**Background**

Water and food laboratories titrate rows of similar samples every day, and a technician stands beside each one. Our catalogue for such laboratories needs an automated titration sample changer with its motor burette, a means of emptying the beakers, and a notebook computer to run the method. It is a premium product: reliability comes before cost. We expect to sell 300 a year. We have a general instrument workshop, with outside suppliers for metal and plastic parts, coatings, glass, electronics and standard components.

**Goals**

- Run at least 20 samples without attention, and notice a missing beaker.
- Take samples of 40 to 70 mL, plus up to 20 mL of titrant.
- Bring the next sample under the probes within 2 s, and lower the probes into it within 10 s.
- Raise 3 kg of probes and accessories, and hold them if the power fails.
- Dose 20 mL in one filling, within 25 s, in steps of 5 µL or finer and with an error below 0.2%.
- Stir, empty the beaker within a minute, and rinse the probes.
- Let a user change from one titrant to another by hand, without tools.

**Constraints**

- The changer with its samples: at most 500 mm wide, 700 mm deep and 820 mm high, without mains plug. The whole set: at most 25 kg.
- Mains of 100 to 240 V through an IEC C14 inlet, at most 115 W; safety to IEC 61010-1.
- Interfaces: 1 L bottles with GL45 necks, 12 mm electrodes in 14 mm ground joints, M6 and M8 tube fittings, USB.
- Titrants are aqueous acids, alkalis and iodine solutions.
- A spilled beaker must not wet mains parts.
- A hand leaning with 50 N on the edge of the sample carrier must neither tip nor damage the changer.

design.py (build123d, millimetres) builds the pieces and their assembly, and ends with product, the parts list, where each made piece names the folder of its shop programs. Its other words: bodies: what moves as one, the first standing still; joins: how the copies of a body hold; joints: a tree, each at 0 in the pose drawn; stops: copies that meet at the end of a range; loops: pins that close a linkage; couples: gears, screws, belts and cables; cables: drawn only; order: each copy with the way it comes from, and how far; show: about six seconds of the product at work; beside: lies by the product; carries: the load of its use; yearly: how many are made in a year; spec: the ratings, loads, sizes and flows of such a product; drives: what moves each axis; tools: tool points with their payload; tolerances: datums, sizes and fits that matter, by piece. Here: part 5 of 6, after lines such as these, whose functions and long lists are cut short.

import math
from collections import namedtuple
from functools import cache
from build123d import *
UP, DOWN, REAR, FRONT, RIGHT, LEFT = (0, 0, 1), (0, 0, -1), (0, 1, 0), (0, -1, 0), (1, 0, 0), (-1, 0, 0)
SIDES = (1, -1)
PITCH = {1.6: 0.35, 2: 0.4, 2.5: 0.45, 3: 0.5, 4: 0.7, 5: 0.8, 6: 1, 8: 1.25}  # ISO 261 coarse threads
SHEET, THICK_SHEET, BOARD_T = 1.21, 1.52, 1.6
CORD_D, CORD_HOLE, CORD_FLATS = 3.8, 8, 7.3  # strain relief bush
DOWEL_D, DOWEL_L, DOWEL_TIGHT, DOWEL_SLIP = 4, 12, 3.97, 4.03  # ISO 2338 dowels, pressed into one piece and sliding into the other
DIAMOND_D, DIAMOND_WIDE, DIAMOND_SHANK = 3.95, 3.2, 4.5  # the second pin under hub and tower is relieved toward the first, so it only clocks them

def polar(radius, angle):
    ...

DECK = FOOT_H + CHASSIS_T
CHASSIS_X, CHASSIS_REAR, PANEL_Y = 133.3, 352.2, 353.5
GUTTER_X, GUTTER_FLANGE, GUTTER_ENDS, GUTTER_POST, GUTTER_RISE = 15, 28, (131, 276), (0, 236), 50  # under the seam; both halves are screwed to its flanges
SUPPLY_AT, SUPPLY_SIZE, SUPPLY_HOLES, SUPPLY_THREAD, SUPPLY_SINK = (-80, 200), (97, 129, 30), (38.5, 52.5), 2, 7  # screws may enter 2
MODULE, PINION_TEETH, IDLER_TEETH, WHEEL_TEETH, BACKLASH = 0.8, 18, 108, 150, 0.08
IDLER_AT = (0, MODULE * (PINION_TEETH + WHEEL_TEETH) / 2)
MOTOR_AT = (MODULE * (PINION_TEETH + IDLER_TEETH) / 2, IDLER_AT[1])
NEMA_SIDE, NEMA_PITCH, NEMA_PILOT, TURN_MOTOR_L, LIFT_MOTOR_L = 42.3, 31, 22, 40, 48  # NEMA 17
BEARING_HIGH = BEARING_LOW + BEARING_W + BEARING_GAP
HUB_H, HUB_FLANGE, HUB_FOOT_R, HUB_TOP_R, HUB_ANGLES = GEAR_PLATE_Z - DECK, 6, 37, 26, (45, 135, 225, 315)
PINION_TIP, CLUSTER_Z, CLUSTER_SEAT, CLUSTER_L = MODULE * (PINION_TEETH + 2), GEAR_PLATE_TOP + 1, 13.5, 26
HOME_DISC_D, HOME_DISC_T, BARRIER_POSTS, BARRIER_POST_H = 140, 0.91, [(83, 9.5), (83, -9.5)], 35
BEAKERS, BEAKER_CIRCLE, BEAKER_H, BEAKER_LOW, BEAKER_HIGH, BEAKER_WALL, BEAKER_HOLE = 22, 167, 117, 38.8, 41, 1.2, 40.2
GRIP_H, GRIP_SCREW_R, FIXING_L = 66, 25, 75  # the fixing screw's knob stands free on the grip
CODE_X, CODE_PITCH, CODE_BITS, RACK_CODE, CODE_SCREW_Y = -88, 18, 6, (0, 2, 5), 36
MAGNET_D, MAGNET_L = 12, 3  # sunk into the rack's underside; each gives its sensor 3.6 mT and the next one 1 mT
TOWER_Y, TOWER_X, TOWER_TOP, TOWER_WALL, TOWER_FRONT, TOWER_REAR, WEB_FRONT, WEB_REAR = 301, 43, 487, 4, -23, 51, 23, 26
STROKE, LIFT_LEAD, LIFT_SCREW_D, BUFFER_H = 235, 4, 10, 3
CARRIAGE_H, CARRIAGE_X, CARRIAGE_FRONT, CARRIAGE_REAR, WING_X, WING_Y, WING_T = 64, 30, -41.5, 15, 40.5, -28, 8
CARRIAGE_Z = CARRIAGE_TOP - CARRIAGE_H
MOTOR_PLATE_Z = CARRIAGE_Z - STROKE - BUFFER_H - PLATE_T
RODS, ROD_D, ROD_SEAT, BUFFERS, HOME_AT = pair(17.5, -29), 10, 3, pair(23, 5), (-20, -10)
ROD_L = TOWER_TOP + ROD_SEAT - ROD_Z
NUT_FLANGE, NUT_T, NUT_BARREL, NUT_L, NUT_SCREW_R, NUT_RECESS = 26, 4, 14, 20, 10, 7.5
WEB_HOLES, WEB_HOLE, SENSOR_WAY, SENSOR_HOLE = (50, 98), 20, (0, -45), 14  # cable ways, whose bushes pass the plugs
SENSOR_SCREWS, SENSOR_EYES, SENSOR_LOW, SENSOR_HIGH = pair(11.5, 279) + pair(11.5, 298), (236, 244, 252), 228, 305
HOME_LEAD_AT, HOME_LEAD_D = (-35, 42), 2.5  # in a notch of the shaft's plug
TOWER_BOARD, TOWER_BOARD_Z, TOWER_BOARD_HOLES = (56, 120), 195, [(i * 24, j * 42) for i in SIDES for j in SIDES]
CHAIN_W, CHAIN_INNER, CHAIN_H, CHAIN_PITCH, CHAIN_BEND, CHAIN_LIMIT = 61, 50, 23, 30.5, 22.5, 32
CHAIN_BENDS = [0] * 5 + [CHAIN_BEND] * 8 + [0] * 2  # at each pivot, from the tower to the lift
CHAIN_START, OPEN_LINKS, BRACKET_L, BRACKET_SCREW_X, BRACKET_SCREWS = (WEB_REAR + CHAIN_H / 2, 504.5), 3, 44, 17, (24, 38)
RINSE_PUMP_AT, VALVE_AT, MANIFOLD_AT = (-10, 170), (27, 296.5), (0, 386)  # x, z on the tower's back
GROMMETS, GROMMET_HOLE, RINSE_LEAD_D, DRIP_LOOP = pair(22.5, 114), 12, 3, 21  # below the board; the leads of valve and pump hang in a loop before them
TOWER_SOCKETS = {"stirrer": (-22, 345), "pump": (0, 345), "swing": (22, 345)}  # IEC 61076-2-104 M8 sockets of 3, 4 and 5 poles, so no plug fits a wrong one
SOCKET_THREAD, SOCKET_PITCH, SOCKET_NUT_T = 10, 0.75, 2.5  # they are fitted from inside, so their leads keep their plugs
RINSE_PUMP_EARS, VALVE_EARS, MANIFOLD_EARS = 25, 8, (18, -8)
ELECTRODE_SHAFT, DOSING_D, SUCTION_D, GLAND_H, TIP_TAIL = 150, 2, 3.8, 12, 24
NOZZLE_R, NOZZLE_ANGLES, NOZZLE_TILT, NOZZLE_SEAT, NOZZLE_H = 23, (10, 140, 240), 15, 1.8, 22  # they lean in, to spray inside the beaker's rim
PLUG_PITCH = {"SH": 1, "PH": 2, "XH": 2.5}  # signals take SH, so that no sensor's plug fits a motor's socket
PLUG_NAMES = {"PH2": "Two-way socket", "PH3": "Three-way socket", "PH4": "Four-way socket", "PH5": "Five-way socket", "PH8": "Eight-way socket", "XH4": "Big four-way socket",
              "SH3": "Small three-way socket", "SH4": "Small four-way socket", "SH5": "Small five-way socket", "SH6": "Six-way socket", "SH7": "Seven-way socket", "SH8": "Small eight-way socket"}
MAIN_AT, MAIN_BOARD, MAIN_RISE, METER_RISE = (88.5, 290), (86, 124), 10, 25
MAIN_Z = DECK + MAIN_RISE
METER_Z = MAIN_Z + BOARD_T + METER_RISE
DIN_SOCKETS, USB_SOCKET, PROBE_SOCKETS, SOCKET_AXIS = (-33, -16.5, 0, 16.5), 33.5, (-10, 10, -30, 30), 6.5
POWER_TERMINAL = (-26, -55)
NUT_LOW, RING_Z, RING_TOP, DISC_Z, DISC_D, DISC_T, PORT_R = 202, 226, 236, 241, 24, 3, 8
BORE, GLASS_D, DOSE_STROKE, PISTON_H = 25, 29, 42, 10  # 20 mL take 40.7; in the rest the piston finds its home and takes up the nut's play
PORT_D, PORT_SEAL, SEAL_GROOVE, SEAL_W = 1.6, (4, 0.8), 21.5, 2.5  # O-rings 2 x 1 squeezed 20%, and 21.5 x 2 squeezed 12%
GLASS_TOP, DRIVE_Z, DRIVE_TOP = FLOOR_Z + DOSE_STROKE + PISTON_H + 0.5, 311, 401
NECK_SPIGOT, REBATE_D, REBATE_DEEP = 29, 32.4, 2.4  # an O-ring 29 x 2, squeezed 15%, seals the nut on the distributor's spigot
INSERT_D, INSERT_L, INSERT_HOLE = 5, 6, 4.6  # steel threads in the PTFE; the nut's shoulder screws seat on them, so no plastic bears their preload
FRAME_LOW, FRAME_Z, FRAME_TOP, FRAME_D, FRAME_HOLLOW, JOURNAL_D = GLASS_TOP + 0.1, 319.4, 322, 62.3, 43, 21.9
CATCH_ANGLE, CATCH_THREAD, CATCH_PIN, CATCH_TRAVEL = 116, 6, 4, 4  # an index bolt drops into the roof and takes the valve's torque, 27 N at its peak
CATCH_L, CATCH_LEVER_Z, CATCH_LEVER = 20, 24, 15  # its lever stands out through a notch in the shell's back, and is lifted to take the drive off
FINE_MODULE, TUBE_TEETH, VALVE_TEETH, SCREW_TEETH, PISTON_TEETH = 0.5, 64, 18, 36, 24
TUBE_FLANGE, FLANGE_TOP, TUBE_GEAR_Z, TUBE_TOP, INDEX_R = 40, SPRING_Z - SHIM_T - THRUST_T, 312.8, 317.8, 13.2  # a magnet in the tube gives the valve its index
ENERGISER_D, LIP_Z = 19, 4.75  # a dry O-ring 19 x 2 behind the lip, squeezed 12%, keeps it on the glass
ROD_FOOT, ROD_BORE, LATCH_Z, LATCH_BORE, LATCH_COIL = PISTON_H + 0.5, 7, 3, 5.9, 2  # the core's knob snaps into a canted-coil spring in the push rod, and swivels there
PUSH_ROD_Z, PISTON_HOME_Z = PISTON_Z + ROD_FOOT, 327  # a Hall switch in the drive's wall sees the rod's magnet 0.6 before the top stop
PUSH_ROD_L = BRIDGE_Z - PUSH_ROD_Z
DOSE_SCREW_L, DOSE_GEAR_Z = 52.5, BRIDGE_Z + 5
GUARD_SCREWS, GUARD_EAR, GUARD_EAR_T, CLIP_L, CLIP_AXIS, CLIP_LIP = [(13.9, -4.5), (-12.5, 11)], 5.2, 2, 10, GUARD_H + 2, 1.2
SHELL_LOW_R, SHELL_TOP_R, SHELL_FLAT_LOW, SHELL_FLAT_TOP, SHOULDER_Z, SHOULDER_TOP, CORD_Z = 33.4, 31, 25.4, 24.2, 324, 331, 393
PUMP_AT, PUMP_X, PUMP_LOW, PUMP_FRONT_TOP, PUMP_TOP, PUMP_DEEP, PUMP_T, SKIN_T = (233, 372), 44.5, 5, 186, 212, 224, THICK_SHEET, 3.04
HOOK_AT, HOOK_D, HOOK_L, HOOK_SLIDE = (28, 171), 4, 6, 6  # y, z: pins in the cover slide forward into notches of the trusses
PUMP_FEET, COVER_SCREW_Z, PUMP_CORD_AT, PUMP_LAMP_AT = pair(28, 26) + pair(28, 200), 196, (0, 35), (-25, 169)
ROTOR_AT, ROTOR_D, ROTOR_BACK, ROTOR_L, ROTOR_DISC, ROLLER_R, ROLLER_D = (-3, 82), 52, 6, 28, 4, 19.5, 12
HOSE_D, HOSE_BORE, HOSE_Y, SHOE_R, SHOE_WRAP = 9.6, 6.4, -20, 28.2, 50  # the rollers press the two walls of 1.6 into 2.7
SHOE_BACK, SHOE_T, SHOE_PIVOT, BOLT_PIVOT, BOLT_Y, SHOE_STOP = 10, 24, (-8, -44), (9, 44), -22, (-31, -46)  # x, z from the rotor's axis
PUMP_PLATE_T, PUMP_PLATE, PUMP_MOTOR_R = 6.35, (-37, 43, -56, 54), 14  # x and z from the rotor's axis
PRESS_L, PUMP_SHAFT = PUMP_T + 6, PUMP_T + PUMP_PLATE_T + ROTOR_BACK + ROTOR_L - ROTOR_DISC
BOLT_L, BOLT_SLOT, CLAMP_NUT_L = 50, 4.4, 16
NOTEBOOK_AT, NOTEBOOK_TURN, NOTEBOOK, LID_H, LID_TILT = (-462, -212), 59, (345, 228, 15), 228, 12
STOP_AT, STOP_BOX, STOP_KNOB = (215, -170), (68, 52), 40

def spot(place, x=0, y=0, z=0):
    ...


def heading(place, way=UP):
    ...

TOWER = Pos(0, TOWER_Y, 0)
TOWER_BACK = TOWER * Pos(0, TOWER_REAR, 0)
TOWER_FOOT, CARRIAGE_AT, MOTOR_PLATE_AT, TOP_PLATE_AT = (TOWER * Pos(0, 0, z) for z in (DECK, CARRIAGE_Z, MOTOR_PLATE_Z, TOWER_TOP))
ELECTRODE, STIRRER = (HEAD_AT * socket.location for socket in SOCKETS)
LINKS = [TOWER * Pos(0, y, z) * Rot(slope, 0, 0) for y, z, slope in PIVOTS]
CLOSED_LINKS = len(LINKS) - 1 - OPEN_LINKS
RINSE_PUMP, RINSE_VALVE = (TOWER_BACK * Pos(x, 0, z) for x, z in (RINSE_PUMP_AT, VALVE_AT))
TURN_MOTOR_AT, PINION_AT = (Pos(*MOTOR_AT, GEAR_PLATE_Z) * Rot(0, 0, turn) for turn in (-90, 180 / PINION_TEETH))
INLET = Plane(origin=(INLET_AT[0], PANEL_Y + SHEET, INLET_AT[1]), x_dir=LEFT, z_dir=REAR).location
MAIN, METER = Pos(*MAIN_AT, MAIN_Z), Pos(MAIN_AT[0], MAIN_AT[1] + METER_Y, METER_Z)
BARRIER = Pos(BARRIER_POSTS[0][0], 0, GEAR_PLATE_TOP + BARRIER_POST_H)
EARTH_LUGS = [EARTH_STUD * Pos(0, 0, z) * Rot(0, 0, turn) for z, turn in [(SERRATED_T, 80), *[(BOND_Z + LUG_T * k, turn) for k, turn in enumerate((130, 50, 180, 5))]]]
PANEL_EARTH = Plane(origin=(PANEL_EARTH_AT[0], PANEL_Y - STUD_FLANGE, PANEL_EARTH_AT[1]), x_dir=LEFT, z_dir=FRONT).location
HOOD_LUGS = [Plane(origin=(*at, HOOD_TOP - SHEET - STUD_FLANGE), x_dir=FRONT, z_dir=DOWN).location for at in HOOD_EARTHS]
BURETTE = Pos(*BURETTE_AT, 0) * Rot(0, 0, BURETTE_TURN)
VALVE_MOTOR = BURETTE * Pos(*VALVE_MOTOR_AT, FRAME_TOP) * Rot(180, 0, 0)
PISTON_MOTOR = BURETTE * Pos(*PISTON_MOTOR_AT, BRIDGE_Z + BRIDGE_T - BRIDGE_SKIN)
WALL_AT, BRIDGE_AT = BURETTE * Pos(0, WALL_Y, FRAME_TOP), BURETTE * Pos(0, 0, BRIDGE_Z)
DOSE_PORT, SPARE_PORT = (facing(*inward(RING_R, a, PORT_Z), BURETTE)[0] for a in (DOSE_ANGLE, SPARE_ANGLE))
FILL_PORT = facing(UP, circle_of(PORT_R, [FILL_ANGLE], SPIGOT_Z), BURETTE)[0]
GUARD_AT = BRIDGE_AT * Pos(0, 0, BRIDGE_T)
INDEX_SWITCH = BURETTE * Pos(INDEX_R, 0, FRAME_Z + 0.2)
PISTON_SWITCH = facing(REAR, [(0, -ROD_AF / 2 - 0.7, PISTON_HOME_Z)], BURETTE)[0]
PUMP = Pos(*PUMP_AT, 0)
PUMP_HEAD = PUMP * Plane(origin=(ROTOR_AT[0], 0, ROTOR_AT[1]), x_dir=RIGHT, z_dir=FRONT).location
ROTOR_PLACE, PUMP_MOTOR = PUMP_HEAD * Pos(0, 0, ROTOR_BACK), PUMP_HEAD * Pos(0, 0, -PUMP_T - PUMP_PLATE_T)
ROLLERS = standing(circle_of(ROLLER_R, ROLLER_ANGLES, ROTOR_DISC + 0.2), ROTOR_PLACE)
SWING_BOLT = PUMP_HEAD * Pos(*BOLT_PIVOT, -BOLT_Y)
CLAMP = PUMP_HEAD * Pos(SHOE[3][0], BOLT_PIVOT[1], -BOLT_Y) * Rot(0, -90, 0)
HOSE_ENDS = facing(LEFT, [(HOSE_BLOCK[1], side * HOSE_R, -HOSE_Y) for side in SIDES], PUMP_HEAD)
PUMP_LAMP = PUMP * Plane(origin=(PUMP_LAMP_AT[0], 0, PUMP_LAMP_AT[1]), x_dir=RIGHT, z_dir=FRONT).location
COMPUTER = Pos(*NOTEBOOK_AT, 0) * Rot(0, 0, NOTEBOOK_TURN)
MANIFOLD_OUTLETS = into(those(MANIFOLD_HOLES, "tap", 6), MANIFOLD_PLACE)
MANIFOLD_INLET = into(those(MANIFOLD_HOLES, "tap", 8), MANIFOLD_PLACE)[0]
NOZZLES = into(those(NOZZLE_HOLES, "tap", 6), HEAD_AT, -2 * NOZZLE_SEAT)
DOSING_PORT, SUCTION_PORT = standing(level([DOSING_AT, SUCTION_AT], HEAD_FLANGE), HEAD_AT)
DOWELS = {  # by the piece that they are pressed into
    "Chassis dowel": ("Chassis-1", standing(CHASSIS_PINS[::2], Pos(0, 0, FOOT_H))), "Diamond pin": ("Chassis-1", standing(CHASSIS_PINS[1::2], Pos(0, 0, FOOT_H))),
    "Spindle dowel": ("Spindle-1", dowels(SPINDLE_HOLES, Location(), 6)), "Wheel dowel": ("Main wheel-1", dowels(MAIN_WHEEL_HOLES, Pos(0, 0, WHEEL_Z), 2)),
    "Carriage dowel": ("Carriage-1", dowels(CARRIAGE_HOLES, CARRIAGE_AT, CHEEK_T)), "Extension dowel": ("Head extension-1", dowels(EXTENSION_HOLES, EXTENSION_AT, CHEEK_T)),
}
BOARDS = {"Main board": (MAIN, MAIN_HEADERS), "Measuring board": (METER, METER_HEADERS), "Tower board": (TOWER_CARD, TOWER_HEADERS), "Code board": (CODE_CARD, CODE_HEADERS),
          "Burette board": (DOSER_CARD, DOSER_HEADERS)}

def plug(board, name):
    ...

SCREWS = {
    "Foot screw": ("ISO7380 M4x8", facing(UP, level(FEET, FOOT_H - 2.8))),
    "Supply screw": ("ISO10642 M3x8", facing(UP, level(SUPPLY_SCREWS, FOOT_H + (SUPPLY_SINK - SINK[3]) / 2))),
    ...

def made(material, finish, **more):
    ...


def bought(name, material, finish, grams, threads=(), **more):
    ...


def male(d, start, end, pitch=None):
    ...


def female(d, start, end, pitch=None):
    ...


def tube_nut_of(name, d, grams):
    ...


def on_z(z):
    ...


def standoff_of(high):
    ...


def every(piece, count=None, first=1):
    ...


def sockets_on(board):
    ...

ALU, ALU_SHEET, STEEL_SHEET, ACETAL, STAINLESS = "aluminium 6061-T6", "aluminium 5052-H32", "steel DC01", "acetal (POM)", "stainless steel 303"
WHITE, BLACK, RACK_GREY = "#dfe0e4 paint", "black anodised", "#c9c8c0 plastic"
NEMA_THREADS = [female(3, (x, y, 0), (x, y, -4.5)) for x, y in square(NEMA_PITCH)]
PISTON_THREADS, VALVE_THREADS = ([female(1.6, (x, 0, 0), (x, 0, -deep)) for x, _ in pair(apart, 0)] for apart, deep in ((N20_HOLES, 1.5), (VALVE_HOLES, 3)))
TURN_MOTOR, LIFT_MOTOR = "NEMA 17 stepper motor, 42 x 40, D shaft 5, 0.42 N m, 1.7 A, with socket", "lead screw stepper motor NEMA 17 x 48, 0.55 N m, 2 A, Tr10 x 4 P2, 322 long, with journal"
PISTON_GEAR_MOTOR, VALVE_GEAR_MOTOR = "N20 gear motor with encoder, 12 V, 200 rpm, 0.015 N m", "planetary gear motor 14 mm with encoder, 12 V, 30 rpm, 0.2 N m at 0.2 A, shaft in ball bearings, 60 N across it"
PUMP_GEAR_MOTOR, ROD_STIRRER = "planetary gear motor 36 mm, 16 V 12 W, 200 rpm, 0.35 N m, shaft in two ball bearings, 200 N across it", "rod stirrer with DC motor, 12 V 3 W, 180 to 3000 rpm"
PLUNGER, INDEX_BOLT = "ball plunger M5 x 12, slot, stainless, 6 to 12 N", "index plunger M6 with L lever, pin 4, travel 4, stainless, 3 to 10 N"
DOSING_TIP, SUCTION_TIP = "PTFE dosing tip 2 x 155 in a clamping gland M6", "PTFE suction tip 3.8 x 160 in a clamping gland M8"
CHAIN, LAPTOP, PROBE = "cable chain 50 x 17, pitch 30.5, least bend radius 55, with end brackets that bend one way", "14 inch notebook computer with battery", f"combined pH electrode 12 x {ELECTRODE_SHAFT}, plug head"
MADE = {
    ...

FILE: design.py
    "Chain post": made(ALU_SHEET, BLACK), "Titration head": made("PP", "white plastic"),
    "Neck nut": made("PP", "#16705f plastic"),
    "Dosing distributor": made("PTFE", "#cfd2d2 plastic"), "Dosing housing": made("acrylic", "#04704f clear"),
    "Cylinder base": made("PTFE", "white plastic"), "Centring tube": made(ACETAL, "dark grey plastic"), "Piston": made("PTFE", "white plastic"), "Piston core": made(STAINLESS, "stainless steel"),
    "Push rod": made("brass C360", "brass", threads=[female(6, on_z(PUSH_ROD_L - 15), on_z(PUSH_ROD_L))]),
    "Piston screw": made(STAINLESS, "stainless steel", threads=[male(6, on_z(-DOSE_SCREW_L), on_z(0))]),
    "Screw gear": made("brass C360", "brass"), "Piston pinion": made(ACETAL, "white plastic"), "Valve pinion": made("brass C360", "brass"),
    "Drive frame": made(ALU, BLACK), "Drive wall": made(ALU, "aluminium"), "Drive bridge": made(ALU, "aluminium"), "Drive shell": made("ABS", "#d2d2d8 plastic"),
    "Pump chassis": made(STEEL_SHEET, "#08787a paint"), "Pump cover top": made(ALU_SHEET, WHITE), "Pump cover side": made(ALU_SHEET, WHITE), "Pump plate": made(ALU, "aluminium"),
    "Pump rotor": made(ALU, "aluminium"), "Roller": made(ACETAL, "black plastic"), "Shoe pin": made(STAINLESS, "stainless steel"), "Pressure shoe": made(ALU, "aluminium"),
    "Bolt pin": made(STAINLESS, "stainless steel"), "Clamp nut": made(ALU, BLACK), "Hose block": made(ACETAL, "black plastic"),
    "Pump brace": made(STEEL_SHEET, "#08787a paint"), "Tower floor": made("foam", "grey rubber"), "Shaft plug": made("foam", "grey rubber"),
    "Seam gutter": made(STEEL_SHEET, WHITE), "Drip cover": made(ALU_SHEET, "aluminium"), "Lock key": made(ACETAL, "black plastic"), "Gear guard": made("PA12", "white plastic"),
}
BLACK_SCREWS = ("Rail screw", "Cheek screw", "Post screw", "Guide screw", "Hose block screw", "Lock screw", "Carriage dowel", "Extension dowel")
A2 = {"material": "stainless steel 304", "finish": "stainless steel"}  # against the reagents' vapours
BOUGHT = {
    **{name: {"bought": standard, **A2, **({"finish": "blackened steel"} if name in BLACK_SCREWS else {})} for name, (standard, _) in SCREWS.items()},
    "Home target": {"bought": SCREWS["Home target"][0]},  # zinc-plated steel, which the switch sees at its full range
    **{name: {"bought": f"ISO2338 {size}", **A2} for name, size in (("Guide bolt", "8x16"), ("Roller pin", f"4x{ROTOR_L}"), ("Disc pin", "2x6"))},
    **{name: {"bought": f"ISO2338 {DOWEL_D}x{DOWEL_L}", **A2, **({"finish": "blackened steel"} if name in BLACK_SCREWS else {})} for name in DOWELS if name != "Diamond pin"},
    "Diamond pin": bought(f"diamond locating pin, shank {DOWEL_D} m6 x {DIAMOND_SHANK}, head {DIAMOND_D} x {DOWEL_L - DIAMOND_SHANK}, lands 1, stainless", *A2.values(), 0.9),
    **{name: {"bought": standard} for name, standard in (
        ("Inlet nut", "ISO4032 M3"), ("Earth nut", "ISO4032 M4"), ("Rotor washer", "ISO7089 M4"), ("Home switch nut", "ISO4035 M5x0.5"),
        ("Spindle bearing inner", "BEARING 6004"), ("Spindle bearing outer", "BEARING 6004"), ("Lift bearing inner", "BEARING 626"), ("Lift bearing outer", "BEARING 626"),
        ("Piston bearing inner", "BEARING 624"), ("Piston bearing outer", "BEARING 624"), ("Idler clip", "DIN6799 5"), ("Shoe clip", "DIN6799 5"), ("Bolt clip", "DIN6799 3.2"),
        ("Code magnet", f"MAGNET {MAGNET_D}x{MAGNET_L}"), ("Buffer", "FOOT 10x3"), ("Pump foot", "FOOT 12x5"),
        ("Small clinch nut", "CLINCH M3"), ("Big clinch nut", "CLINCH M4"), ("Index magnet", "MAGNET 2x3"), ("Home magnet", "MAGNET 3x1"))},
    # The titrant wets only PTFE, glass, ceramic and these fixed rings, which are of the perfluorinated grade (FFKM)
    "Port seal": {"bought": "ORING 2x1", "material": "rubber FKM"}, "Cylinder seal": {"bought": f"ORING {SEAL_GROOVE}x2", "material": "rubber FKM"},
    "Piston ring": {"bought": f"ORING {ENERGISER_D}x2", "material": "rubber FKM"}, "Neck seal": {"bought": f"ORING {NECK_SPIGOT}x2", "material": "rubber FKM"},
    **{f"{side} hood seal": bought("self-adhesive edge seal of closed-cell silicone sponge, 7.4 x 4, cut to length", "foam", "#dfe0e4 rubber", 3.8) for side in ("Right", "Left")},
    **{name: bought(f"serrated lock washer DIN 6798 A {size}, stainless", "stainless spring steel 301", "stainless steel", grams)
       for name, size, grams in (("Earth washer", 4.3, 0.15), ("Drum washer", 4.3, 0.15), ("Tower washer", 6.4, 0.35), ("Stud washer", 6.4, 0.35))},
    "Foot": bought("screw-on rubber foot 20 x 8.4 for M4", "rubber", "black rubber", 3),
    "Rail spacer": bought("round spacer M4 x 6, outside 8", "aluminium", BLACK, 0.6), "Shield spacer": bought("round spacer M4 x 6, outside 8", "aluminium", BLACK, 0.6),
    "Stop sleeve": bought("round spacer M4 x 15, outside 8", "aluminium", "aluminium", 1.5), "Burette board spacer": bought("round spacer M2 x 3, bore 2.2, outside 4, nylon", "PA6", "white plastic", 0.03),
    **{name: bought("weld stud M4 x 10, ISO 13918 PT, steel 4.8, copper plated", "mild steel S235", "copper plated steel", 0.9, [male(4, on_z(2), on_z(10))]) for name in ("Hood stud", "Earth stud")},
    "Cover pin": bought(f"weld pin {HOOK_D} x {HOOK_L}, ISO 13918 UT, aluminium", ALU_SHEET, "aluminium", 0.2),
    "Main standoff": standoff_of(MAIN_RISE), "Measuring standoff": standoff_of(METER_RISE), "Tower standoff": standoff_of(6), "Barrier standoff": standoff_of(BARRIER_POST_H),
    "Gutter standoff": standoff_of(GUTTER_RISE),
    "Mains inlet": bought("IEC C14 inlet with two-pole switch and 2 A slow fuse, 250 V", "PA6", "black plastic", 30),
    "Power supply": bought("enclosed power supply 100-240 V to 24 V 108 W, 4.5 A", "aluminium", "aluminium", 340,
                           [female(3, (i * SUPPLY_HOLES[0], j * SUPPLY_HOLES[1], 0), (i * SUPPLY_HOLES[0], j * SUPPLY_HOLES[1], SUPPLY_THREAD)) for i in SIDES for j in SIDES]),
    "Earth terminal": bought("crimp ring terminal M4 for 1 mm2", "copper", "tin", 0.6),
    "Power terminal": bought("board screw terminal, 2 ways, 5.08 pitch, 15 A", "PA6", "green plastic", 3),
    "Mini-DIN socket": bought("mini-DIN board socket, right angle", "PBT-GF30", "black plastic", 5), "USB socket": bought("stacked USB-A board socket", "steel", "nickel", 5),
    "Probe socket": bought("coaxial electrode socket, PTFE insulated, right angle", "brass", "nickel", 8), "Screening can": bought("board screening can 44 x 18 x 6, with solder pins", "steel", "tin", 3.5),
    **{name: bought(f"JST {kind[:2]} side-entry socket with plug, {kind[2:]} ways", "PA6", "white plastic", round(0.04 * PLUG_PITCH[kind[:2]] ** 2 * int(kind[2:]), 2)) for kind, name in PLUG_NAMES.items()},
    "Spindle locknut": bought("bearing locknut KM4, M20 x 1", "steel", "steel", 19, [female(20, on_z(0), on_z(6), 1)]),
    "Wheel key": bought("parallel key DIN 6885 A, 8 x 7, 16 long", "steel C45", "steel", 6), "Wheel circlip": bought("shaft circlip DIN 471 28 x 1.5, groove 26.6 x 1.6", "spring steel", "blackened spring steel", 2.7, flexible=True),
    "Turntable motor": bought(TURN_MOTOR, "steel", "black paint", 276, NEMA_THREADS), "Turntable motor shaft": bought(TURN_MOTOR, STAINLESS, "ground steel", 7),
    "Idler bush": bought("flanged plain bush 6 x 8 x 8, flange 12, plastic", "PA6", "dark grey plastic", 0.4),
    "Carriage bush": bought("linear ball bush 10 x 19 x 29, standard, 372 N", "bearing steel", "ground steel", 30),
    "Light barrier": bought("slotted light barrier, 5 V, with socket", "PC", "black plastic", 4),
    "Rack fixing screw": bought(f"knurled knob screw M6 x {FIXING_L}", "steel", "black plastic", 24, [male(6, on_z(-40), on_z(-FIXING_L))]),
    "Shield knob": bought("knurled knob screw M4 x 16", "steel", "black plastic", 5, [male(4, on_z(0), on_z(-16))]),
    "Beaker sensor": bought("reflective infrared sensor, 5 V", "PC", "black plastic", 18, [female(3, (x, 0, z - SENSOR_LOW), (x, 6, z - SENSOR_LOW)) for x, z in SENSOR_SCREWS]),
    "Rinse pump": bought("PTFE diaphragm liquid pump, 24 V 8 W, 0.5 L/min at 2 m", "PP", "light grey plastic", 260, [female(3, (0, 0, s * RINSE_PUMP_EARS), (0, 4, s * RINSE_PUMP_EARS)) for s in SIDES]),
    "Rinse valve": bought("PTFE 2/2 solenoid valve for liquids, 24 V 3 W", "PTFE", "#dfe0e4 plastic", 110, [female(3, (0, 0, s * VALVE_EARS), (0, 6, s * VALVE_EARS)) for s in SIDES]),
    "Inlet tube nut": tube_nut_of("flanged-tube nut", 8, 1.3), "Tube nut": tube_nut_of("flanged-tube nut", 6, 0.7), "Port stopper": tube_nut_of("threaded stopper", 6, 0.5),
    **{name: bought(f"M8 panel socket, rear mount, IP67, {coding}, 30 V 3 A", "brass", "nickel", 5.8, [male(SOCKET_THREAD, on_z(0), on_z(8), SOCKET_PITCH)])
       for name, coding in (("Tower socket", "3 poles, A coded"), ("Pump socket", "4 poles, A coded"), ("Swing socket", "5 poles, B coded"))},
    "Tower socket nut": bought("panel nut M10 x 0.75", "brass", "nickel", 1, [female(SOCKET_THREAD, on_z(0), on_z(SOCKET_NUT_T), SOCKET_PITCH)]),
    "Grommet": bought("slit sealing grommet for a 12 mm hole, 12 x 3, 1.5 mm panel", "rubber EPDM", "black rubber", 1.1),
    "Cord bush": bought("strain relief bushing, hole 8 x 7.3, round cord 3.8", "PA6", "black plastic", 0.54),
    "Web bush": bought("push-in cable bush for a 20 mm hole, nylon", "PA6", "black plastic", 0.6), "Sensor lead bush": bought("push-in cable bush for a 14 mm hole, nylon", "PA6", "black plastic", 0.6),
    "Lift motor": bought(LIFT_MOTOR, "steel", "black paint", 364, NEMA_THREADS),
    "Lift screw": bought(LIFT_MOTOR, "stainless steel 304", "rolled steel", 175, [male(LIFT_SCREW_D, on_z(3), on_z(TOWER_TOP - MOTOR_PLATE_Z - 1), LIFT_LEAD)]),
    "Lift nut": bought(LIFT_MOTOR, ACETAL, "black plastic", 4, [female(LIFT_SCREW_D, on_z(0), on_z(NUT_L), LIFT_LEAD)]),  # runs dry, and locks itself at 8 degrees of lead
    "Guide rod": bought(f"hardened and ground stainless shaft 10 h6 x {ROD_L:g}, ends tapped M5", "stainless steel 420", "ground steel", 187,
                        [female(5, on_z(0), on_z(10)), female(5, on_z(ROD_L), on_z(ROD_L - 10))]),
    "Home switch": bought("inductive proximity switch M5, 24 V, NPN, 1.5 range", "stainless steel 303", "stainless steel", 3, [male(5, on_z(0), on_z(22), 0.5)]),
    "Fixed chain bracket": bought(CHAIN, "PA6", "black plastic", 13), "Chain link": bought(CHAIN, "PA6", "black plastic", 13),
    "Open chain link": bought(CHAIN, "PA6", "black plastic", 11), "Moving chain bracket": bought(CHAIN, "PA6", "black plastic", 13),
    "Taper sleeve": bought("ground-joint sleeve 14, bore 12, with O-ring", "PP", "white plastic", 1.5),
    "Electrode": bought(PROBE, "glass", "#e4efef plastic", 20), "Electrode head": bought(PROBE, "PP", "white plastic", 18),
    "Stirrer": bought(ROD_STIRRER, "PP", "#e8e8ea plastic", 90), "Stirrer shaft": bought(ROD_STIRRER, STAINLESS, "stainless steel", 2),
    "Propeller": bought("push-on propeller 20 x 95", "PP", "white plastic", 4),
    "Spray nozzle": bought("PTFE fan spray nozzle M6", "PTFE", "white plastic", 2.5, [male(6, on_z(0), on_z(-12))]),
    "Dosing tip": bought(DOSING_TIP, "PTFE", "white plastic", 0.8), "Dosing gland": bought(DOSING_TIP, "PTFE", "white plastic", 1.8, [male(6, on_z(0), on_z(-12))]),
    "Suction tip": bought(SUCTION_TIP, "PTFE", "white plastic", 2.9), "Suction gland": bought(SUCTION_TIP, "PTFE", "white plastic", 3, [male(8, on_z(0), on_z(-16))]),
    "Bottle": bought("square amber glass bottle 1 L, GL45", "glass", "#3a1c08 plastic", 520),
    "Absorber tube": bought("soda-lime absorber tube with M6 elbow", "PP", "white plastic", 12, [male(6, on_z(0), on_z(-12))]),
    "Distributor disc": bought("lapped alumina valve disc 24 x 3, four ports, two key holes", "ceramic", "white plastic", 5),
    "Valve disc": bought("lapped alumina valve disc 24 x 3, one port, two key holes", "ceramic", "white plastic", 5),
    "Glass cylinder": bought("precision-bore borosilicate tube, bore 25 within 0.01, ground to 29 outside", "glass", "clear", 22),
    "Valve spring": bought("wave spring washer for bearing 6203, 39.6 x 33.2 x 0.5, 70 N", "stainless spring steel 301", "stainless steel", 1.44, flexible=True),  # 3.55 high when free
    "Valve shim": bought("shim ring 33.2 x 40 x 0.5, stainless", "stainless steel 304", "stainless steel", 1.5), "Thrust washer": bought("PTFE washer 33.2 x 40 x 1", "PTFE", "white plastic", 0.85),
    **{name: bought("Hall switch in a barrel 3 x 10, 5 V, with lead", "brass", "nickel", 0.5) for name in ("Index switch", "Piston switch")},
    **{name: bought("shoulder screw 4 x 6, M3, stainless", STAINLESS, "stainless steel", 1.7, [male(3, on_z(-1.5), on_z(-7))]) for name in ("Bayonet stud", "Neck nut screw")},
    "Thread insert": bought("self-tapping threaded insert M3 x 6, outside 5, stainless", STAINLESS, "stainless steel", 0.55, [male(INSERT_D, on_z(0), on_z(-INSERT_L), -0.5), female(3, on_z(0), on_z(-INSERT_L))]),
    "Index bolt body": bought(INDEX_BOLT, STAINLESS, "stainless steel", 2.5, [male(CATCH_THREAD, on_z(0), on_z(CATCH_L - 5))]), "Index bolt": bought(INDEX_BOLT, STAINLESS, "stainless steel", 4.1),
    "Detent plunger": bought(PLUNGER, STAINLESS, "stainless steel", 1.4, [male(5, on_z(-12), on_z(0))]), "Detent ball": bought(PLUNGER, "stainless steel 420", "stainless steel", 0.11),

    "Latch spring": bought("canted-coil latch spring, a clip for a 6.9 knob, coil 2, 12 N on and 55 N off", "stainless spring steel 301", "stainless steel", 0.15, flexible=True),
    "Piston motor": bought(PISTON_GEAR_MOTOR, "steel", "zinc steel", 10.5, PISTON_THREADS), "Piston motor shaft": bought(PISTON_GEAR_MOTOR, "steel", "steel", 1),
    "Valve motor": bought(VALVE_GEAR_MOTOR, "steel", "zinc steel", 39, VALVE_THREADS), "Valve motor shaft": bought(VALVE_GEAR_MOTOR, "steel", "steel", 1),
    "Cross pin": bought("slotted spring pin ISO 8752 2 x 10, stainless", "stainless spring steel 301", "stainless steel", 0.15),
    "Pump lamp": bought("push-fit LED indicator lamp 16 V, with resistor", "PC", "#10301f plastic", 1),
    "Pump motor": bought(PUMP_GEAR_MOTOR, "steel", "zinc steel", 340, [female(3, (*polar(PUMP_MOTOR_R, a), 0), (*polar(PUMP_MOTOR_R, a), -6)) for a in HUB_ANGLES]),
    "Pump motor shaft": bought(PUMP_GEAR_MOTOR, "steel", "steel", 19, [female(4, on_z(PUMP_SHAFT), on_z(PUMP_SHAFT - 10))]),
    "Swing bolt": bought("eye bolt DIN 444 M4 x 50, stainless", "stainless steel 304", "stainless steel", 5.5, [male(4, (-12, 0, 0), (-BOLT_L, 0, 0))]),
    "Pump hose": bought("fluoroelastomer pump hose 6.4 x 1.6", "rubber FKM", "black rubber", 13, tube=HOSE_D),
    "Hose adapter": bought("barbed hose adapter 6.4 to tube 4 x 6", "PP", "black plastic", 1),
    "Notebook base": bought(LAPTOP, "aluminium", "#4a4a52 paint", 1080), "Notebook keys": bought(LAPTOP, "ABS", "black plastic", 90),
    "Notebook lid": bought(LAPTOP, "ABS", "#1c1c1e plastic", 230), "Notebook screen": bought(LAPTOP, "glass", "white plastic", 200),
    **{name: bought("latching stop button 40 with break contact, in a box 68 x 68 x 52, with 1 m lead and mini-DIN plug", "ABS", finish, grams)
       for name, finish, grams in (("Stop box", "#e3b81c plastic", 130), ("Stop knob", "#c21a1a plastic", 20))},
}

LINK_COPIES = every("Chain link", CLOSED_LINKS) + every("Open chain link", OPEN_LINKS)
FREE_LINKS = range(1, len(LINK_COPIES))  # the first link has a pivot too, but stands straight over the whole stroke and is counted to the frame
BODIES = {
    "frame": [],
    "turntable": ["Spindle-1", *every("Spindle bearing inner", 2), "Inner spacer-1", "Spindle locknut-1", "Wheel key-1", "Main wheel-1", "Wheel circlip-1", "Home disc-1", *every("Home disc screw"),
                  *every("Wheel dowel"), *every("Spindle dowel"), "Platter-1", *every("Platter screw"), *every("Guide bolt", 2), "Lower rack plate-1", "Upper rack plate-1", *every("Rack post", 4), *every("Lower rack screw"),
                  *every("Upper rack screw"), "Rack grip-1", "Rack fixing screw-1", *every("Code magnet", len(RACK_CODE)), *every("Beaker", BEAKERS)],
    "idler": ["Idler pinion-1", "Idler wheel-1", *every("Idler bush", 2)],
    "turntable rotor": ["Turntable motor shaft-1", "Motor pinion-1", "Pinion set screw-1"],
    "carriage": ["Carriage-1", *every("Carriage bush", 4), "Lift nut-1", *every("Lift nut screw"), "Home target-1", *every("Lift cheek", 2), *every("Cheek screw"), "Head extension-1", "Head holder-1",
                 *every("Carriage dowel"), *every("Extension dowel"), *every("Holder screw"), "Chain post-1", *every("Post screw"), *every("Big clinch nut", 4, 5), "Moving chain bracket-1", *every("Moving bracket screw"), "Titration head-1", *every("Head screw"),
                 *every("Taper sleeve", 2), "Electrode-1", "Electrode head-1", "Stirrer-1", *every("Spray nozzle", 3), "Dosing gland-1", "Dosing tip-1", "Suction gland-1", "Suction tip-1"],
    "lift rotor": ["Lift screw-1", "Lift bearing inner-1"],
    "propeller": ["Stirrer shaft-1", "Propeller-1"],
    **{f"link {k + 1}": [LINK_COPIES[k]] for k in FREE_LINKS},
    "cylinder": ["Cylinder base-1", "Valve disc-1", "Port seal-5", *every("Disc pin", 2, 3), "Cylinder seal-1", "Glass cylinder-1", "Centring tube-1", *every("Cross pin", 2), "Index magnet-1"],
    "valve rotor": ["Valve motor shaft-1", "Valve pinion-1"],
    "push rod": ["Push rod-1", "Home magnet-1", "Latch spring-1"],
    "piston": ["Piston-1", "Piston core-1", "Piston ring-1"],
    "piston spindle": ["Piston screw-1", "Piston bearing inner-1", "Screw gear-1", "Gear set screw-1"],
    "piston rotor": ["Piston motor shaft-1", "Piston pinion-1"],
    "pump rotor": ["Pump motor shaft-1", "Pump rotor-1", "Rotor washer-1", "Rotor screw-1", "Rotor set screw-1", *every("Roller pin", 4)],
    **{f"roller {k + 1}": [f"Roller-{k + 1}"] for k in range(4)},
    "shoe": ["Pressure shoe-1"], "swing bolt": ["Swing bolt-1"], "clamp nut": ["Clamp nut-1"],
}


def joined(kind, first, seconds):
    return [[copy, first, kind] for copy in ([seconds] if isinstance(seconds, str) else seconds)]


JOINS = [
    *joined("weld", "Right hood-1", [*every("Hood stud", 2), "Earth stud-2"]), *joined("weld", "Left hood-1", [*every("Hood stud", 2, 3), "Earth stud-3"]),  # capacitor-discharge studs
    *joined("weld", "Socket panel-1", "Earth stud-1"), *[[f"Cover pin-{k}", f"Pump cover side-{k}", "weld"] for k in (1, 2)],
    *joined("weld", "Pump chassis-1", every("Pump brace", 2)),  # spot welds on the side flanges, stitches on the end walls
    *[[f"{side} hood seal-1", f"{side} hood-1", "glue"] for side in ("Right", "Left")], *joined("glue", "Tower-1", ["Tower floor-1", "Shaft plug-1"]),  # the plugs are set in silicone
    *[join for name, (host, _) in DOWELS.items() for join in joined("press", host, every(name))],
    *joined("glue", "Lower rack plate-1", every("Code magnet", len(RACK_CODE))),
    *joined("weld", "Pump cover top-1", every("Pump cover side", 2)),  # TIG, stitched inside
    *[join for board in BOARDS for join in joined("solder", f"{board}-1", sockets_on(board))],
    *joined("solder", "Main board-1", ["Power terminal-1", "USB socket-1", *every("Mini-DIN socket", 4)]),
    *joined("solder", "Measuring board-1", ["Screening can-1", *every("Probe socket", 4)]),
    *joined("press", "Gear plate-1", "Idler pin-1"), *joined("press", "Idler pinion-1", ["Idler wheel-1", *every("Idler bush", 2)]), *joined("press", "Platter-1", every("Guide bolt", 2)),
    *joined("rests", "Lower rack plate-1", every("Beaker", BEAKERS)),
    *joined("glue", "Carriage-1", every("Carriage bush", 4)), *joined("press", "Top plate-1", "Lift bearing outer-1"), *joined("press", "Lift screw-1", "Lift bearing inner-1"),
    *joined("glue", "Top plate-1", every("Buffer", 2)), *joined("glue", "Motor plate-1", every("Buffer", 2, 3)),
    *joined("press", "Rear panel-1", every("Small clinch nut", 6)), *joined("press", "Pump chassis-1", every("Small clinch nut", 2, 7)), *joined("press", "Seam gutter-1", every("Small clinch nut", 4, 9)),
    *joined("press", "Tower-1", every("Big clinch nut", 4)), *joined("press", "Chain post-1", every("Big clinch nut", 4, 5)),
    *joined("snap", "Rear panel-1", every("Grommet", 2)), *joined("snap", "Drive shell-1", "Cord bush-1"), *joined("snap", "Pump chassis-1", "Cord bush-2"),
    # Cable bushes, sleeves, electrode, stirrer, propeller, lamp and hose are push fits that a hand undoes
    *joined("press", "Tower-1", every("Web bush", 2)), *joined("press", "Motor plate-1", "Sensor lead bush-1"),
    *joined("press", "Titration head-1", every("Taper sleeve", 2)), *joined("press", "Taper sleeve-1", "Electrode-1"), *joined("press", "Taper sleeve-2", "Stirrer-1"),
    *joined("press", "Stirrer shaft-1", "Propeller-1"), *joined("press", "Pump chassis-1", "Pump lamp-1"), *joined("press", "Pump hose-1", ["Hose block-1", *every("Hose adapter", 2)]),
    # Burette and pump; glue is retaining compound in round seats, and the feet's own adhesive
    *joined("press", "Dosing distributor-1", every("Disc pin", 2)), *joined("press", "Cylinder base-1", every("Disc pin", 2, 3) + every("Cross pin", 2)), *joined("glue", "Drive frame-1", "Index switch-1"),
    *joined("glue", "Drive bridge-1", "Piston bearing outer-1"), *joined("press", "Piston motor shaft-1", "Piston pinion-1"), *joined("glue", "Valve motor shaft-1", "Valve pinion-1"),
    *joined("snap", "Piston-1", "Piston core-1"), *joined("glue", "Push rod-1", "Home magnet-1"), *joined("press", "Centring tube-1", "Index magnet-1"), *joined("glue", "Drive wall-1", "Piston switch-1"),
    *joined("glue", "Pump chassis-1", every("Pump foot", 4)), *joined("press", "Pump plate-1", ["Shoe pin-1", "Bolt pin-1"]), *joined("press", "Pump rotor-1", every("Roller pin", 4)),
]


def joint(name, moves, place, on="frame", kind="hinge", **more):
    return {"name": name, "type": kind, "on": on, "moves": moves, "at": spot(place), "axis": heading(place), **more}


JOINTS = [
    joint("turntable", "turntable", Pos(0, 0, BEARING_HIGH)),
    joint("idler", "idler", Pos(*IDLER_AT, CLUSTER_Z + CLUSTER_SEAT)), joint("turntable motor", "turntable rotor", PINION_AT),
    # The method sets how far the lift goes down: the work depth over these beakers, more over lower ones.
    joint("lift", "carriage", TOWER * Pos(*RODS[0], CARRIAGE_Z + CARRIAGE_H / 2), kind="slide", range=[-STROKE, 0]), joint("lift motor", "lift rotor", MOTOR_PLATE_AT),
    joint("stirrer", "propeller", STIRRER * Pos(0, 0, -25), "carriage"),
    *[joint(f"chain {k + 1}", f"link {k + 1}", LINKS[k] * Rot(0, 90, 0), f"link {k}" if k > 1 else "frame", range=[-CHAIN_BENDS[k], CHAIN_LIMIT - CHAIN_BENDS[k]], limp=True)
      for k in FREE_LINKS],
    joint("burette valve", "cylinder", BURETTE * Pos(0, 0, GLASS_TOP + 3)), joint("valve motor", "valve rotor", VALVE_MOTOR),
    joint("burette piston", "push rod", BURETTE * Pos(0, 0, FRAME_Z), kind="slide", range=[-DOSE_STROKE, 0]),
    joint("piston swivel", "piston", BURETTE * Pos(0, 0, PUSH_ROD_Z + LATCH_Z), "push rod"),  # the piston turns with the glass
    joint("piston screw", "piston spindle", BRIDGE_AT * Pos(0, 0, 2.5)), joint("piston motor", "piston rotor", PISTON_MOTOR),
    joint("pump", "pump rotor", PUMP_MOTOR), *[joint(f"roller {k + 1}", f"roller {k + 1}", place * Pos(0, 0, 10), "pump rotor") for k, place in enumerate(ROLLERS)],
    joint("swing bolt", "swing bolt", SWING_BOLT, range=[-175, 0], after={"clamp nut": 1800}, holds_by=["Clamp nut-1", "Pressure shoe-1"]),
    joint("clamp nut", "clamp nut", CLAMP, "swing bolt", "screw", pitch=PITCH[4], range=[0, 15120], comes_out=True),
    joint("shoe", "shoe", PUMP_HEAD * Pos(*SHOE_PIVOT, SHOE_BACK + SHOE_T / 2), range=[0, 24], after={"clamp nut": 1800, "swing bolt": -90}, holds_by=["Clamp nut-1", "Pressure shoe-1"]),
]
COUPLES = [
    {"follows": "idler", "drive": "turntable", "ratio": -WHEEL_TEETH / PINION_TEETH, "between": ["Idler pinion-1", "Main wheel-1"]},
    {"follows": "turntable motor", "drive": "idler", "ratio": -IDLER_TEETH / PINION_TEETH, "between": ["Motor pinion-1", "Idler wheel-1"]},
    {"follows": "lift motor", "drive": "lift", "ratio": -360 / LIFT_LEAD, "between": ["Lift screw-1", "Lift nut-1"], "unit": True},
    {"follows": "valve motor", "drive": "burette valve", "ratio": TUBE_TEETH / VALVE_TEETH, "between": ["Valve pinion-1", "Centring tube-1"]},
    {"follows": "piston screw", "drive": "burette piston", "ratio": -360 / PITCH[6], "between": ["Piston screw-1", "Push rod-1"]},
    {"follows": "piston motor", "drive": "piston screw", "ratio": -SCREW_TEETH / PISTON_TEETH, "between": ["Piston pinion-1", "Screw gear-1"]},
]
DRIVES = [
    {"joint": "turntable", "by": ["Turntable motor-1", "Turntable motor shaft-1"], "rated": 4, "peak": 7, "speed": 20, "brake": False},  # at 0.64 A, for the acetal teeth
    {"joint": "lift", "by": ["Lift motor-1", "Lift screw-1"], "rated": 100, "peak": 140, "speed": 25, "brake": False},  # at 0.94 A, so that it stalls on a hand; 3 kg ask 48
    {"joint": "stirrer", "by": ["Stirrer-1", "Stirrer shaft-1"], "rated": 0.005, "peak": 0.02, "speed": 18000, "brake": False},
    {"joint": "burette piston", "by": ["Piston motor-1", "Piston motor shaft-1"], "rated": 32, "peak": 120, "speed": 2.1, "brake": False},  # lip and tubes ask 15
    {"joint": "burette valve", "by": ["Valve motor-1", "Valve motor shaft-1"], "rated": 0.6, "peak": 0.7, "speed": 45, "brake": False},  # its bridge stalls it at the peak; discs and thrust washer ask 0.3
    {"joint": "pump", "by": ["Pump motor-1", "Pump motor shaft-1"], "rated": 0.35, "peak": 1, "speed": 1200, "brake": False},  # its bridge gives the peak only at the start
]


def run(radius, *corners, on="frame"):
    """A cable's points and directions along straight runs with rounded corners."""
    spots = [Vector(p) for p in corners]
    ways = [(b - a).normalized() for a, b in zip(spots, spots[1:])]
    room = [(b - a).length / (1 if k in (0, len(ways) - 1) else 2) for k, (a, b) in enumerate(zip(spots, spots[1:]))]
    marks = [(spots[0], ways[0])]
    for k, corner in enumerate(spots[1:-1]):
        reach = min(radius * math.tan(math.radians(ways[k].get_angle(ways[k + 1])) / 2), room[k], room[k + 1])
        marks += [(corner - ways[k] * reach, ways[k]), (corner + ways[k + 1] * reach, ways[k + 1])]
    marks.append((spots[-1], ways[-1]))
    return [[on, tuple(p), tuple(way)] for k, (p, way) in enumerate(marks) if k == len(marks) - 1 or (marks[k + 1][0] - p).length > 0.3]


def wire(d, finish, *corners, bend=4):
    return {"d": d, "finish": finish, "through": run(bend * d, *corners)}


def lead(board, name, reach):
    """Where a plug's lead leaves it, and a point further on."""
    pitch = PLUG_PITCH[BOARDS[board][1][name][1][:2]]
    return [spot(plug(board, name), 0, -4 * pitch - k, pitch + 0.4) for k in (0, reach)]


def on_burette(*points):
    return [spot(BURETTE, *p) for p in points]


def motor_leads(name, *corners):
    """A micro motor's supply and its return, each with two of the encoder's cores."""
    path = [*lead("Burette board", name, 6.5), *on_burette(*corners)]
    return [wire(1.1, colour, *[Vector(p) + Vector(heading(BURETTE, (1, 1, 1))) * 0.45 * side for p in path]) for colour, side in zip((RED, DARK), SIDES)]


def over_the_chain(d, finish, lane, behind, *ahead):
    """From the tower's back through the closed links, and down to the head."""
    links = [[f"link {k + 1}", spot(LINKS[k], lane, 0, CHAIN_PITCH / 2), heading(LINKS[k])] for k in FREE_LINKS[:CLOSED_LINKS - 1]]
    return {"d": d, "finish": finish, "through": run(6 * d, *behind, spot(LINKS[0], lane, 0, CHAIN_PITCH / 2)) + links + run(150, *ahead, on="carriage")}


def tip_end(port):
    return [spot(port, 0, 0, TIP_TAIL + k) for k in (16, 0)]


def nozzle_port(k):
    return [spot(NOZZLES[k], 0, 0, NOZZLE_H + far) for far in (20, 0)]


def supply_terminal(k, reach):
    return [(SUPPLY_AT[0] + 9.5 * k - 28.5, SUPPLY_AT[1] + SUPPLY_SIZE[1] / 2 - 6 + far, DECK + 20) for far in (0, reach)]


def inlet_tab(x, y, reach):
    return [spot(INLET, x, y, -32 - far) for far in (0, reach)]


def earth_lug(k, reach):
    return [spot(EARTH_LUGS[k], 17 + far, 0, 2.15) for far in (0, reach)]


def power_entry(side, reach):
    return [spot(MAIN, POWER_TERMINAL[0] + side * 2.54, POWER_TERMINAL[1] - 2 - far, BOARD_T + 3.5) for far in (reach, 0)]


def rear_socket(x, z, reach):
    return [(MAIN_AT[0] + x, PANEL_Y + 2 + far, z + BOARD_T + SOCKET_AXIS) for far in (reach, 0)]


def tower_socket(name, *depths):
    x, z = TOWER_SOCKETS[name]
    return [spot(TOWER_BACK, x, y, z) for y in depths]


def drip_loop(name, k, across, *rise):
    """From the tower board down to a grommet, and outside it down again, before the lead rises."""
    x, z = GROMMETS[k]
    loop = [(x, 14, z), (x, 14, z - DRIP_LOOP), (*across, z - DRIP_LOOP), *rise]
    return wire(RINSE_LEAD_D, DARK, *lead("Tower board", name, TOWER_BOARD_Z - TOWER_BOARD[1] / 2 - z), *[spot(TOWER_BACK, *p) for p in loop], bend=3.4)


GREY, PALE, TUBING, RED, DARK, EARTH = "grey plastic", "#d8d8dc plastic", "#8fcfdb plastic", "red plastic", "black plastic", "#8fb52c plastic"
LANE_Y, PUMP_TABS = LINKS[0].position.Y, [[spot(PUMP_MOTOR, side * 12, 0, z) for z in (-105, -91)] for side in SIDES]
CORD_END = spot(PUMP, PUMP_CORD_AT[0], PUMP_DEEP - 40, PUMP_CORD_AT[1])
NOZZLE_FEEDS = [[spot(place, 0, 0, z) for z in (9, 30)] for place in MANIFOLD_OUTLETS]
# Supply: 100 to 240 V, 115 W, at the inlet; its two-pole switch and 2 A fuse cut every drive.
#   stop button: its break contact, on the third mini-DIN socket, carries the coil of a relay on the main board, through which all motors get their 24 V;
#     it has two pins that no other plug uses, so a swapped plug does no harm, and a pulled one stops the motors
#     the relay holds itself in through a second contact of its own, in series with the button's; only a short pulse from the controller, when the notebook starts a method, draws it in
#   24 V 4.5 A   power supply -> main board J1 (fuse 4 A) -> tower board J1, on two contacts
#   12 V 1 A     step-down converters on the main board (burette) and on the tower board (stirrer)
#   5 V 2 A      step-down converter on the main board, with 1.1 A for the USB sockets; the tower and burette boards have a 78L05 of their own
#   4.5 V        isolated 2 W converter and a low-dropout regulator on the measuring board; its I2C crosses an isolator, whose side 2 lies on the bus, so the electrodes float
#   turntable motor 0.64 A   stepper driver on the main board, J2        light barrier, 5 V       main board J3
#   rack code, six Hall sensors on the code board     main board J4      electrode                measuring board, linked by J6
#   lift motor 0.94 A        stepper driver on the tower board, J2       beaker sensor, 5 V       tower board J3
#   rinse pump 0.35 A        MOSFET on the tower board, J4               lift home switch, 24 V   tower board J5; J4, J5 and J8 share a 1 A fuse
#   rinse valve 0.13 A       MOSFET on the tower board, J8, with J4      spare swing socket       tower board J9, fuse 1.5 A, M8 with 5 poles
#   stirrer 0.25 A, both ways: bridge on the tower board, limited to 0.94 A, J6, fuse 1 A, M8 with 3 poles
#   peristaltic pump 0.75 A, 2.1 A at its peak: 3.6 A bridge on the tower board, fuse 2.5 A, pulsed to 16 V; J7 and its M8 with 4 poles, two contacts a lead
#     its limit falls from 2.1 A to 0.85 A within a second of the start, so a jammed motor takes 5.5 W; the controller reads the current, and stops it
#   piston motor 0.3 A and valve motor 0.2 A, with their encoders: two bridges on the burette board, J2 and J3, which limit them to this and report their currents;
#     the valve's index and the piston's home on J4; fed by the first mini-DIN socket, whose select line tells the burette that it is meant
# Earth: inlet -> chassis stud -> supply, socket panel and both hoods; serrated washers bond drum and tower through their screws.
# A lead that ends in a plug has one core for each way in use. Plugs on the main, tower and burette boards differ, unless a swap does no harm.
CABLES = [
    wire(2.4, "brown plastic", *inlet_tab(7, 14, 16), *supply_terminal(0, 20)[::-1]),
    wire(2.4, "blue plastic", *inlet_tab(-7, 14, 16), *supply_terminal(1, 20)[::-1]),
    wire(2.4, EARTH, *inlet_tab(0, -11.5, 8), *earth_lug(0, 8)[::-1]),
    wire(2.4, EARTH, *earth_lug(1, 14), (-89.5, 303, 38), supply_terminal(2, 0)[0]),
    wire(2.4, EARTH, *earth_lug(2, 12), (-56, 318, 22), (-88, 330, 20.5), (-88, 350.3, 20.5), spot(PANEL_EARTH, 17, 0, 2.15), bend=3.4),
    wire(2.4, EARTH, *earth_lug(3, 12), (-104, 278, 65), (-104, 170, 65), (-70, 170, 65), *[spot(HOOD_LUGS[1], x, 0, 2.15) for x in (45, 17)]),  # with slack to lay the hoods aside
    wire(2.4, EARTH, *earth_lug(4, 9), (-49, 280, 65), (-49, 255, 65), (-20, 255, 61), (30, 255, 61), (30, 170, 65), (70, 170, 65), *[spot(HOOD_LUGS[0], x, 0, 2.15) for x in (45, 17)], bend=3.4),
    wire(2.4, RED, *supply_terminal(6, 12), (-23, 270.5, 35), (-23, 214, 35), *power_entry(1, 19)),
    wire(2.4, DARK, *supply_terminal(4, 16), (-18, 274.5, 35), (-18, 219, 35), *power_entry(-1, 14)),
    wire(4, GREY, spot(TURN_MOTOR_AT, 0, -27, 4.5 - TURN_MOTOR_L), (3, MOTOR_AT[1], 37), (3, 170, 40), (76.5, 185, 40), *lead("Main board", "motor", 14)[::-1]),
    wire(3, GREY, spot(BARRIER, 8, 0, 6), spot(BARRIER, 22, 0, 6), (105, 0, 24), (40, 70, 24), (2, 100, 30), (0, 142, 29), *lead("Main board", "home", 60)[::-1]),
    wire(4, GREY, *lead("Code board", "main", 13), (-112, 0, 36), (-60, 50, 35), (-4.5, 90, 35), (-4.5, 152, 35), (106.5, 172, 35), *lead("Main board", "code", 20)[::-1]),
    wire(3, GREY, *lead("Main board", "meter", 13), (32.5, 267, 54.4), *lead("Measuring board", "main", 17)[::-1]),
    wire(5, GREY, *lead("Main board", "tower", 45), (0, 295, WEB_HOLES[0]), (0, 342, WEB_HOLES[0]), (9.5, 341, 90), *lead("Tower board", "main", 20)[::-1], bend=3.4),
    wire(4, GREY, spot(MOTOR_PLATE_AT, 0, -27, 4.5 - LIFT_MOTOR_L), (0, 259, 129), (0, 259, 100), (0, 337, 100), *lead("Tower board", "motor", 7)[::-1], bend=3.4),
    wire(3, GREY, (0, 250, SENSOR_LOW), (0, 250, 215), (0, 254, 195), (0, 254, 165), (-7, 251, 145), (-7, 251, 94), (-4.5, 342, 94), *lead("Tower board", "sensor", 12)[::-1], bend=3.4),
    drip_loop("rinse", 1, (-1.5, 19), (-1.5, 19, RINSE_PUMP_AT[1] - 46)),
    drip_loop("valve", 0, (22.5, 35), (22.5, 35, 250), (6, 12, 272), (6, 12, VALVE_AT[1] - 11)),
    wire(HOME_LEAD_D, GREY, spot(TOP_PLATE_AT, *HOME_AT, 20), spot(TOP_PLATE_AT, *HOME_AT, 28.5), (-35, 318, 516), *[spot(TOWER, *HOME_LEAD_AT, z) for z in (516, 415)], (-29, 339, 392), (-29, 339, 300),
         *lead("Tower board", "home", 20)[::-1], bend=3.4),
    *[wire(2.5, GREY, *tower_socket(name, -11.5, -20), (x, 332, 300), *lead("Tower board", name, 22)[::-1], bend=3.4) for name, (x, _) in TOWER_SOCKETS.items()],
    wire(6, PALE, (-40, 520, 3), (-34, 414, 3), (-34, 414, 246), *[spot(RINSE_PUMP, -9, 21, z) for z in (76, 54)], bend=3.4),  # from the rinse canister
    wire(4, PALE, *[spot(RINSE_PUMP, 9, 21, z) for z in (54, 68)], *[spot(RINSE_VALVE, 0, 14, z) for z in (-35, -21)]),
    wire(4, PALE, *[spot(RINSE_VALVE, 0, 14, z) for z in (21, 35)], (-51, 366, 331.5), *[spot(MANIFOLD_INLET, 0, 0, z) for z in (25, 9)], bend=3.4),
    over_the_chain(3, TUBING, -18, [*NOZZLE_FEEDS[0], (-18, LANE_Y, 462)], (-19, 186, 672), (-23, 150, 630), (-23, 132, 570), *nozzle_port(2)),
    over_the_chain(3, TUBING, -6, [*NOZZLE_FEEDS[1], (-6, LANE_Y, 462)], (-7, 188, 668), (-9, 179, 640), (-21, 183, 570), *nozzle_port(1)),
    over_the_chain(3, TUBING, 18, [*NOZZLE_FEEDS[2], (18, LANE_Y, 462)], (18, 188, 670), (21, 173, 645), (33, 168, 585), *nozzle_port(0)),
    over_the_chain(3, TUBING, 0, [*[spot(DOSE_PORT, 0, 0, z) for z in (9, 32)], *on_burette((0, 67.5, 1.5)), (-60, 440, 1.5), (-4, 410, 1.5), (0, 406, 430), (0, LANE_Y, 482)],
                   (0, 186, 672), (-2, 154, 635), (-3, 140, 575), *tip_end(DOSING_PORT)),
    over_the_chain(4, TUBING, 6, [*[spot(HOSE_ENDS[1], 0, 0, z) for z in (7, 21)], (298.5, 352, 2), (298.5, 430, 2), (60, 430, 2), (12, 408, 2), (6, 406, 430), (6, LANE_Y, 482)],
                   (6, 189, 668), (3, 180, 640), *tip_end(SUCTION_PORT)),
    over_the_chain(3, PALE, -12, [*rear_socket(PROBE_SOCKETS[0], METER_Z, 45)[::-1], (-12, 398, 120), (-12, 398, 432), (-12, LANE_Y, 482)],
                   (-12, 184, 674), *[spot(ELECTRODE, 0, 0, z) for z in (172, 152)]),
    over_the_chain(4, PALE, 12, [*tower_socket("stirrer", 6.5, 32), (12, 384, 440), (12, LANE_Y, 482)], (12, 186, 672), *[spot(STIRRER, 0, 0, z) for z in (160, 128)]),
    wire(6, PALE, *[spot(HOSE_ENDS[0], 0, 0, z) for z in (7, 28)], (305.5, 352, 3), (305.5, 430, 3), (285, 470, 3), (285, 620, 3), (160, 620, 3), bend=3.4),  # round the pump to the waste canister
    wire(CORD_D, PALE, *tower_socket("pump", 6.5, 42), (19, 394, 120), (19, 440, 2), (150, 650, 2), Vector(CORD_END) + (0, 85, 0), CORD_END),
    *[wire(1.6, colour, CORD_END, Vector(CORD_END) + (0, -12, 0), *tab) for colour, tab in zip((RED, DARK), PUMP_TABS)],
    *[wire(1.2, colour, *[spot(PUMP_LAMP, side * 2, 0, z) for z in (-12, -110)], Vector(tab[1]) + (0, -1, 22), Vector(tab[1]) + (0, -1, 0.4)) for colour, side, tab in zip((RED, DARK), SIDES, PUMP_TABS)],
    wire(CORD_D, PALE, lead("Burette board", "main", 0)[0], *[spot(GUARD_AT, 0, y, CLIP_AXIS) for y in (-20.5, 10)], *on_burette((0, 19.5, CORD_Z), (0, 52, CORD_Z), (0, 76, 250), (0, 74, 2)), (-62, 446, 2), (55.5, 420, 20),
         *rear_socket(DIN_SOCKETS[0], MAIN_Z, 35), bend=3.4),
    *motor_leads("piston", (-20.5, -17, 327.5), (-19, 4.8, 328), (-19, 4.8, 350.4)),
    *motor_leads("valve", (20.5, -17, 327.5), (20.5, 5, 329), (18, 17, 368), (6.7, 18.5, 368)),
    wire(1.2, GREY, *lead("Burette board", "switches", 4), *on_burette((8, -24, 326), (20.5, -17, 331), (20.5, -7, 340), (INDEX_R, 0, 340)), spot(INDEX_SWITCH, 0, 0, 10)),
    wire(1.2, GREY, *lead("Burette board", "switches", 4), *on_burette((0, -27, PISTON_HOME_Z + 2), (0, -23, PISTON_HOME_Z)), spot(PISTON_SWITCH, 0, 0, 10), bend=3.2),
    wire(3, TUBING, spot(FILL_PORT, 0, 0, 9), *on_burette((PORT_R, 0, 7))),
    wire(4, PALE, *[spot(COMPUTER, NOTEBOOK[0] / 2 + x, 95, 11) for x in (0, 16)], spot(COMPUTER, 230, 95, 2), (-165, 200, 2), (-165, 400, 2), (90, 455, 8), *rear_socket(DIN_SOCKETS[3], MAIN_Z, 45)),
    wire(3, PALE, *[(STOP_AT[0], STOP_AT[1] + STOP_BOX[0] / 2 + far, 8) for far in (0, 20)], (215, -70, 2), (162, 10, 2), (162, 390.5, 2), (88.5, 390.5, 2), *rear_socket(DIN_SOCKETS[2], MAIN_Z, 35)),
]


def put(copy, way=UP, travel=60, **more):
    return [{"put": [copy] if isinstance(copy, str) else copy, "from": way, "travel": travel, **more}]


def drive_in(name, first=0, last=None):
    """Screws that point the same way go in one step."""
    standard, places = SCREWS[name]
    ways = {}
    for copy, place in list(zip(every(name), places))[first:last]:
        ways.setdefault(tuple(round(v, 5) for v in heading(place)), []).append(copy)
    return [step for way, group in ways.items() for step in put(group, way, float(standard.split("x")[1]) + 2)]


def each(names, places, travel=20):
    return [step for name, place in zip(names, places) for step in put(name, heading(place), travel)]

def press_in(name):
    return [step for copy, place in zip(every(name), DOWELS[name][1]) for step in put(copy, heading(place, UP if DOWELS[name][0] == "Chassis-1" else DOWN), DOWEL_L + 2)]


def earthed(k, way, *lugs):
    """Ring terminals, then the serrated washer and the nut over them."""
    return [step for copy in (*[f"Earth terminal-{n}" for n in lugs], f"Earth washer-{k}", f"Earth nut-{k}") for step in put(copy, way, 18 if way == UP else 11)]


def twist(angle):
    return {"turn": {"at": spot(BURETTE), "axis": UP, "angle": angle}}


def aside(name, way, travel, *steps, **more):
    return [{"group": name, "steps": [step for some in steps for step in some]}, *([{"put": [f"@{name}"], **more}] if "path" in more else put(f"@{name}", way, travel, **more))]


def filled_board(board, *more):
    return [*put(f"{board}-1"), *put([*sockets_on(board), *more], heading(BOARDS[board][0]), 20)]


OUT = heading(BURETTE, FRONT)
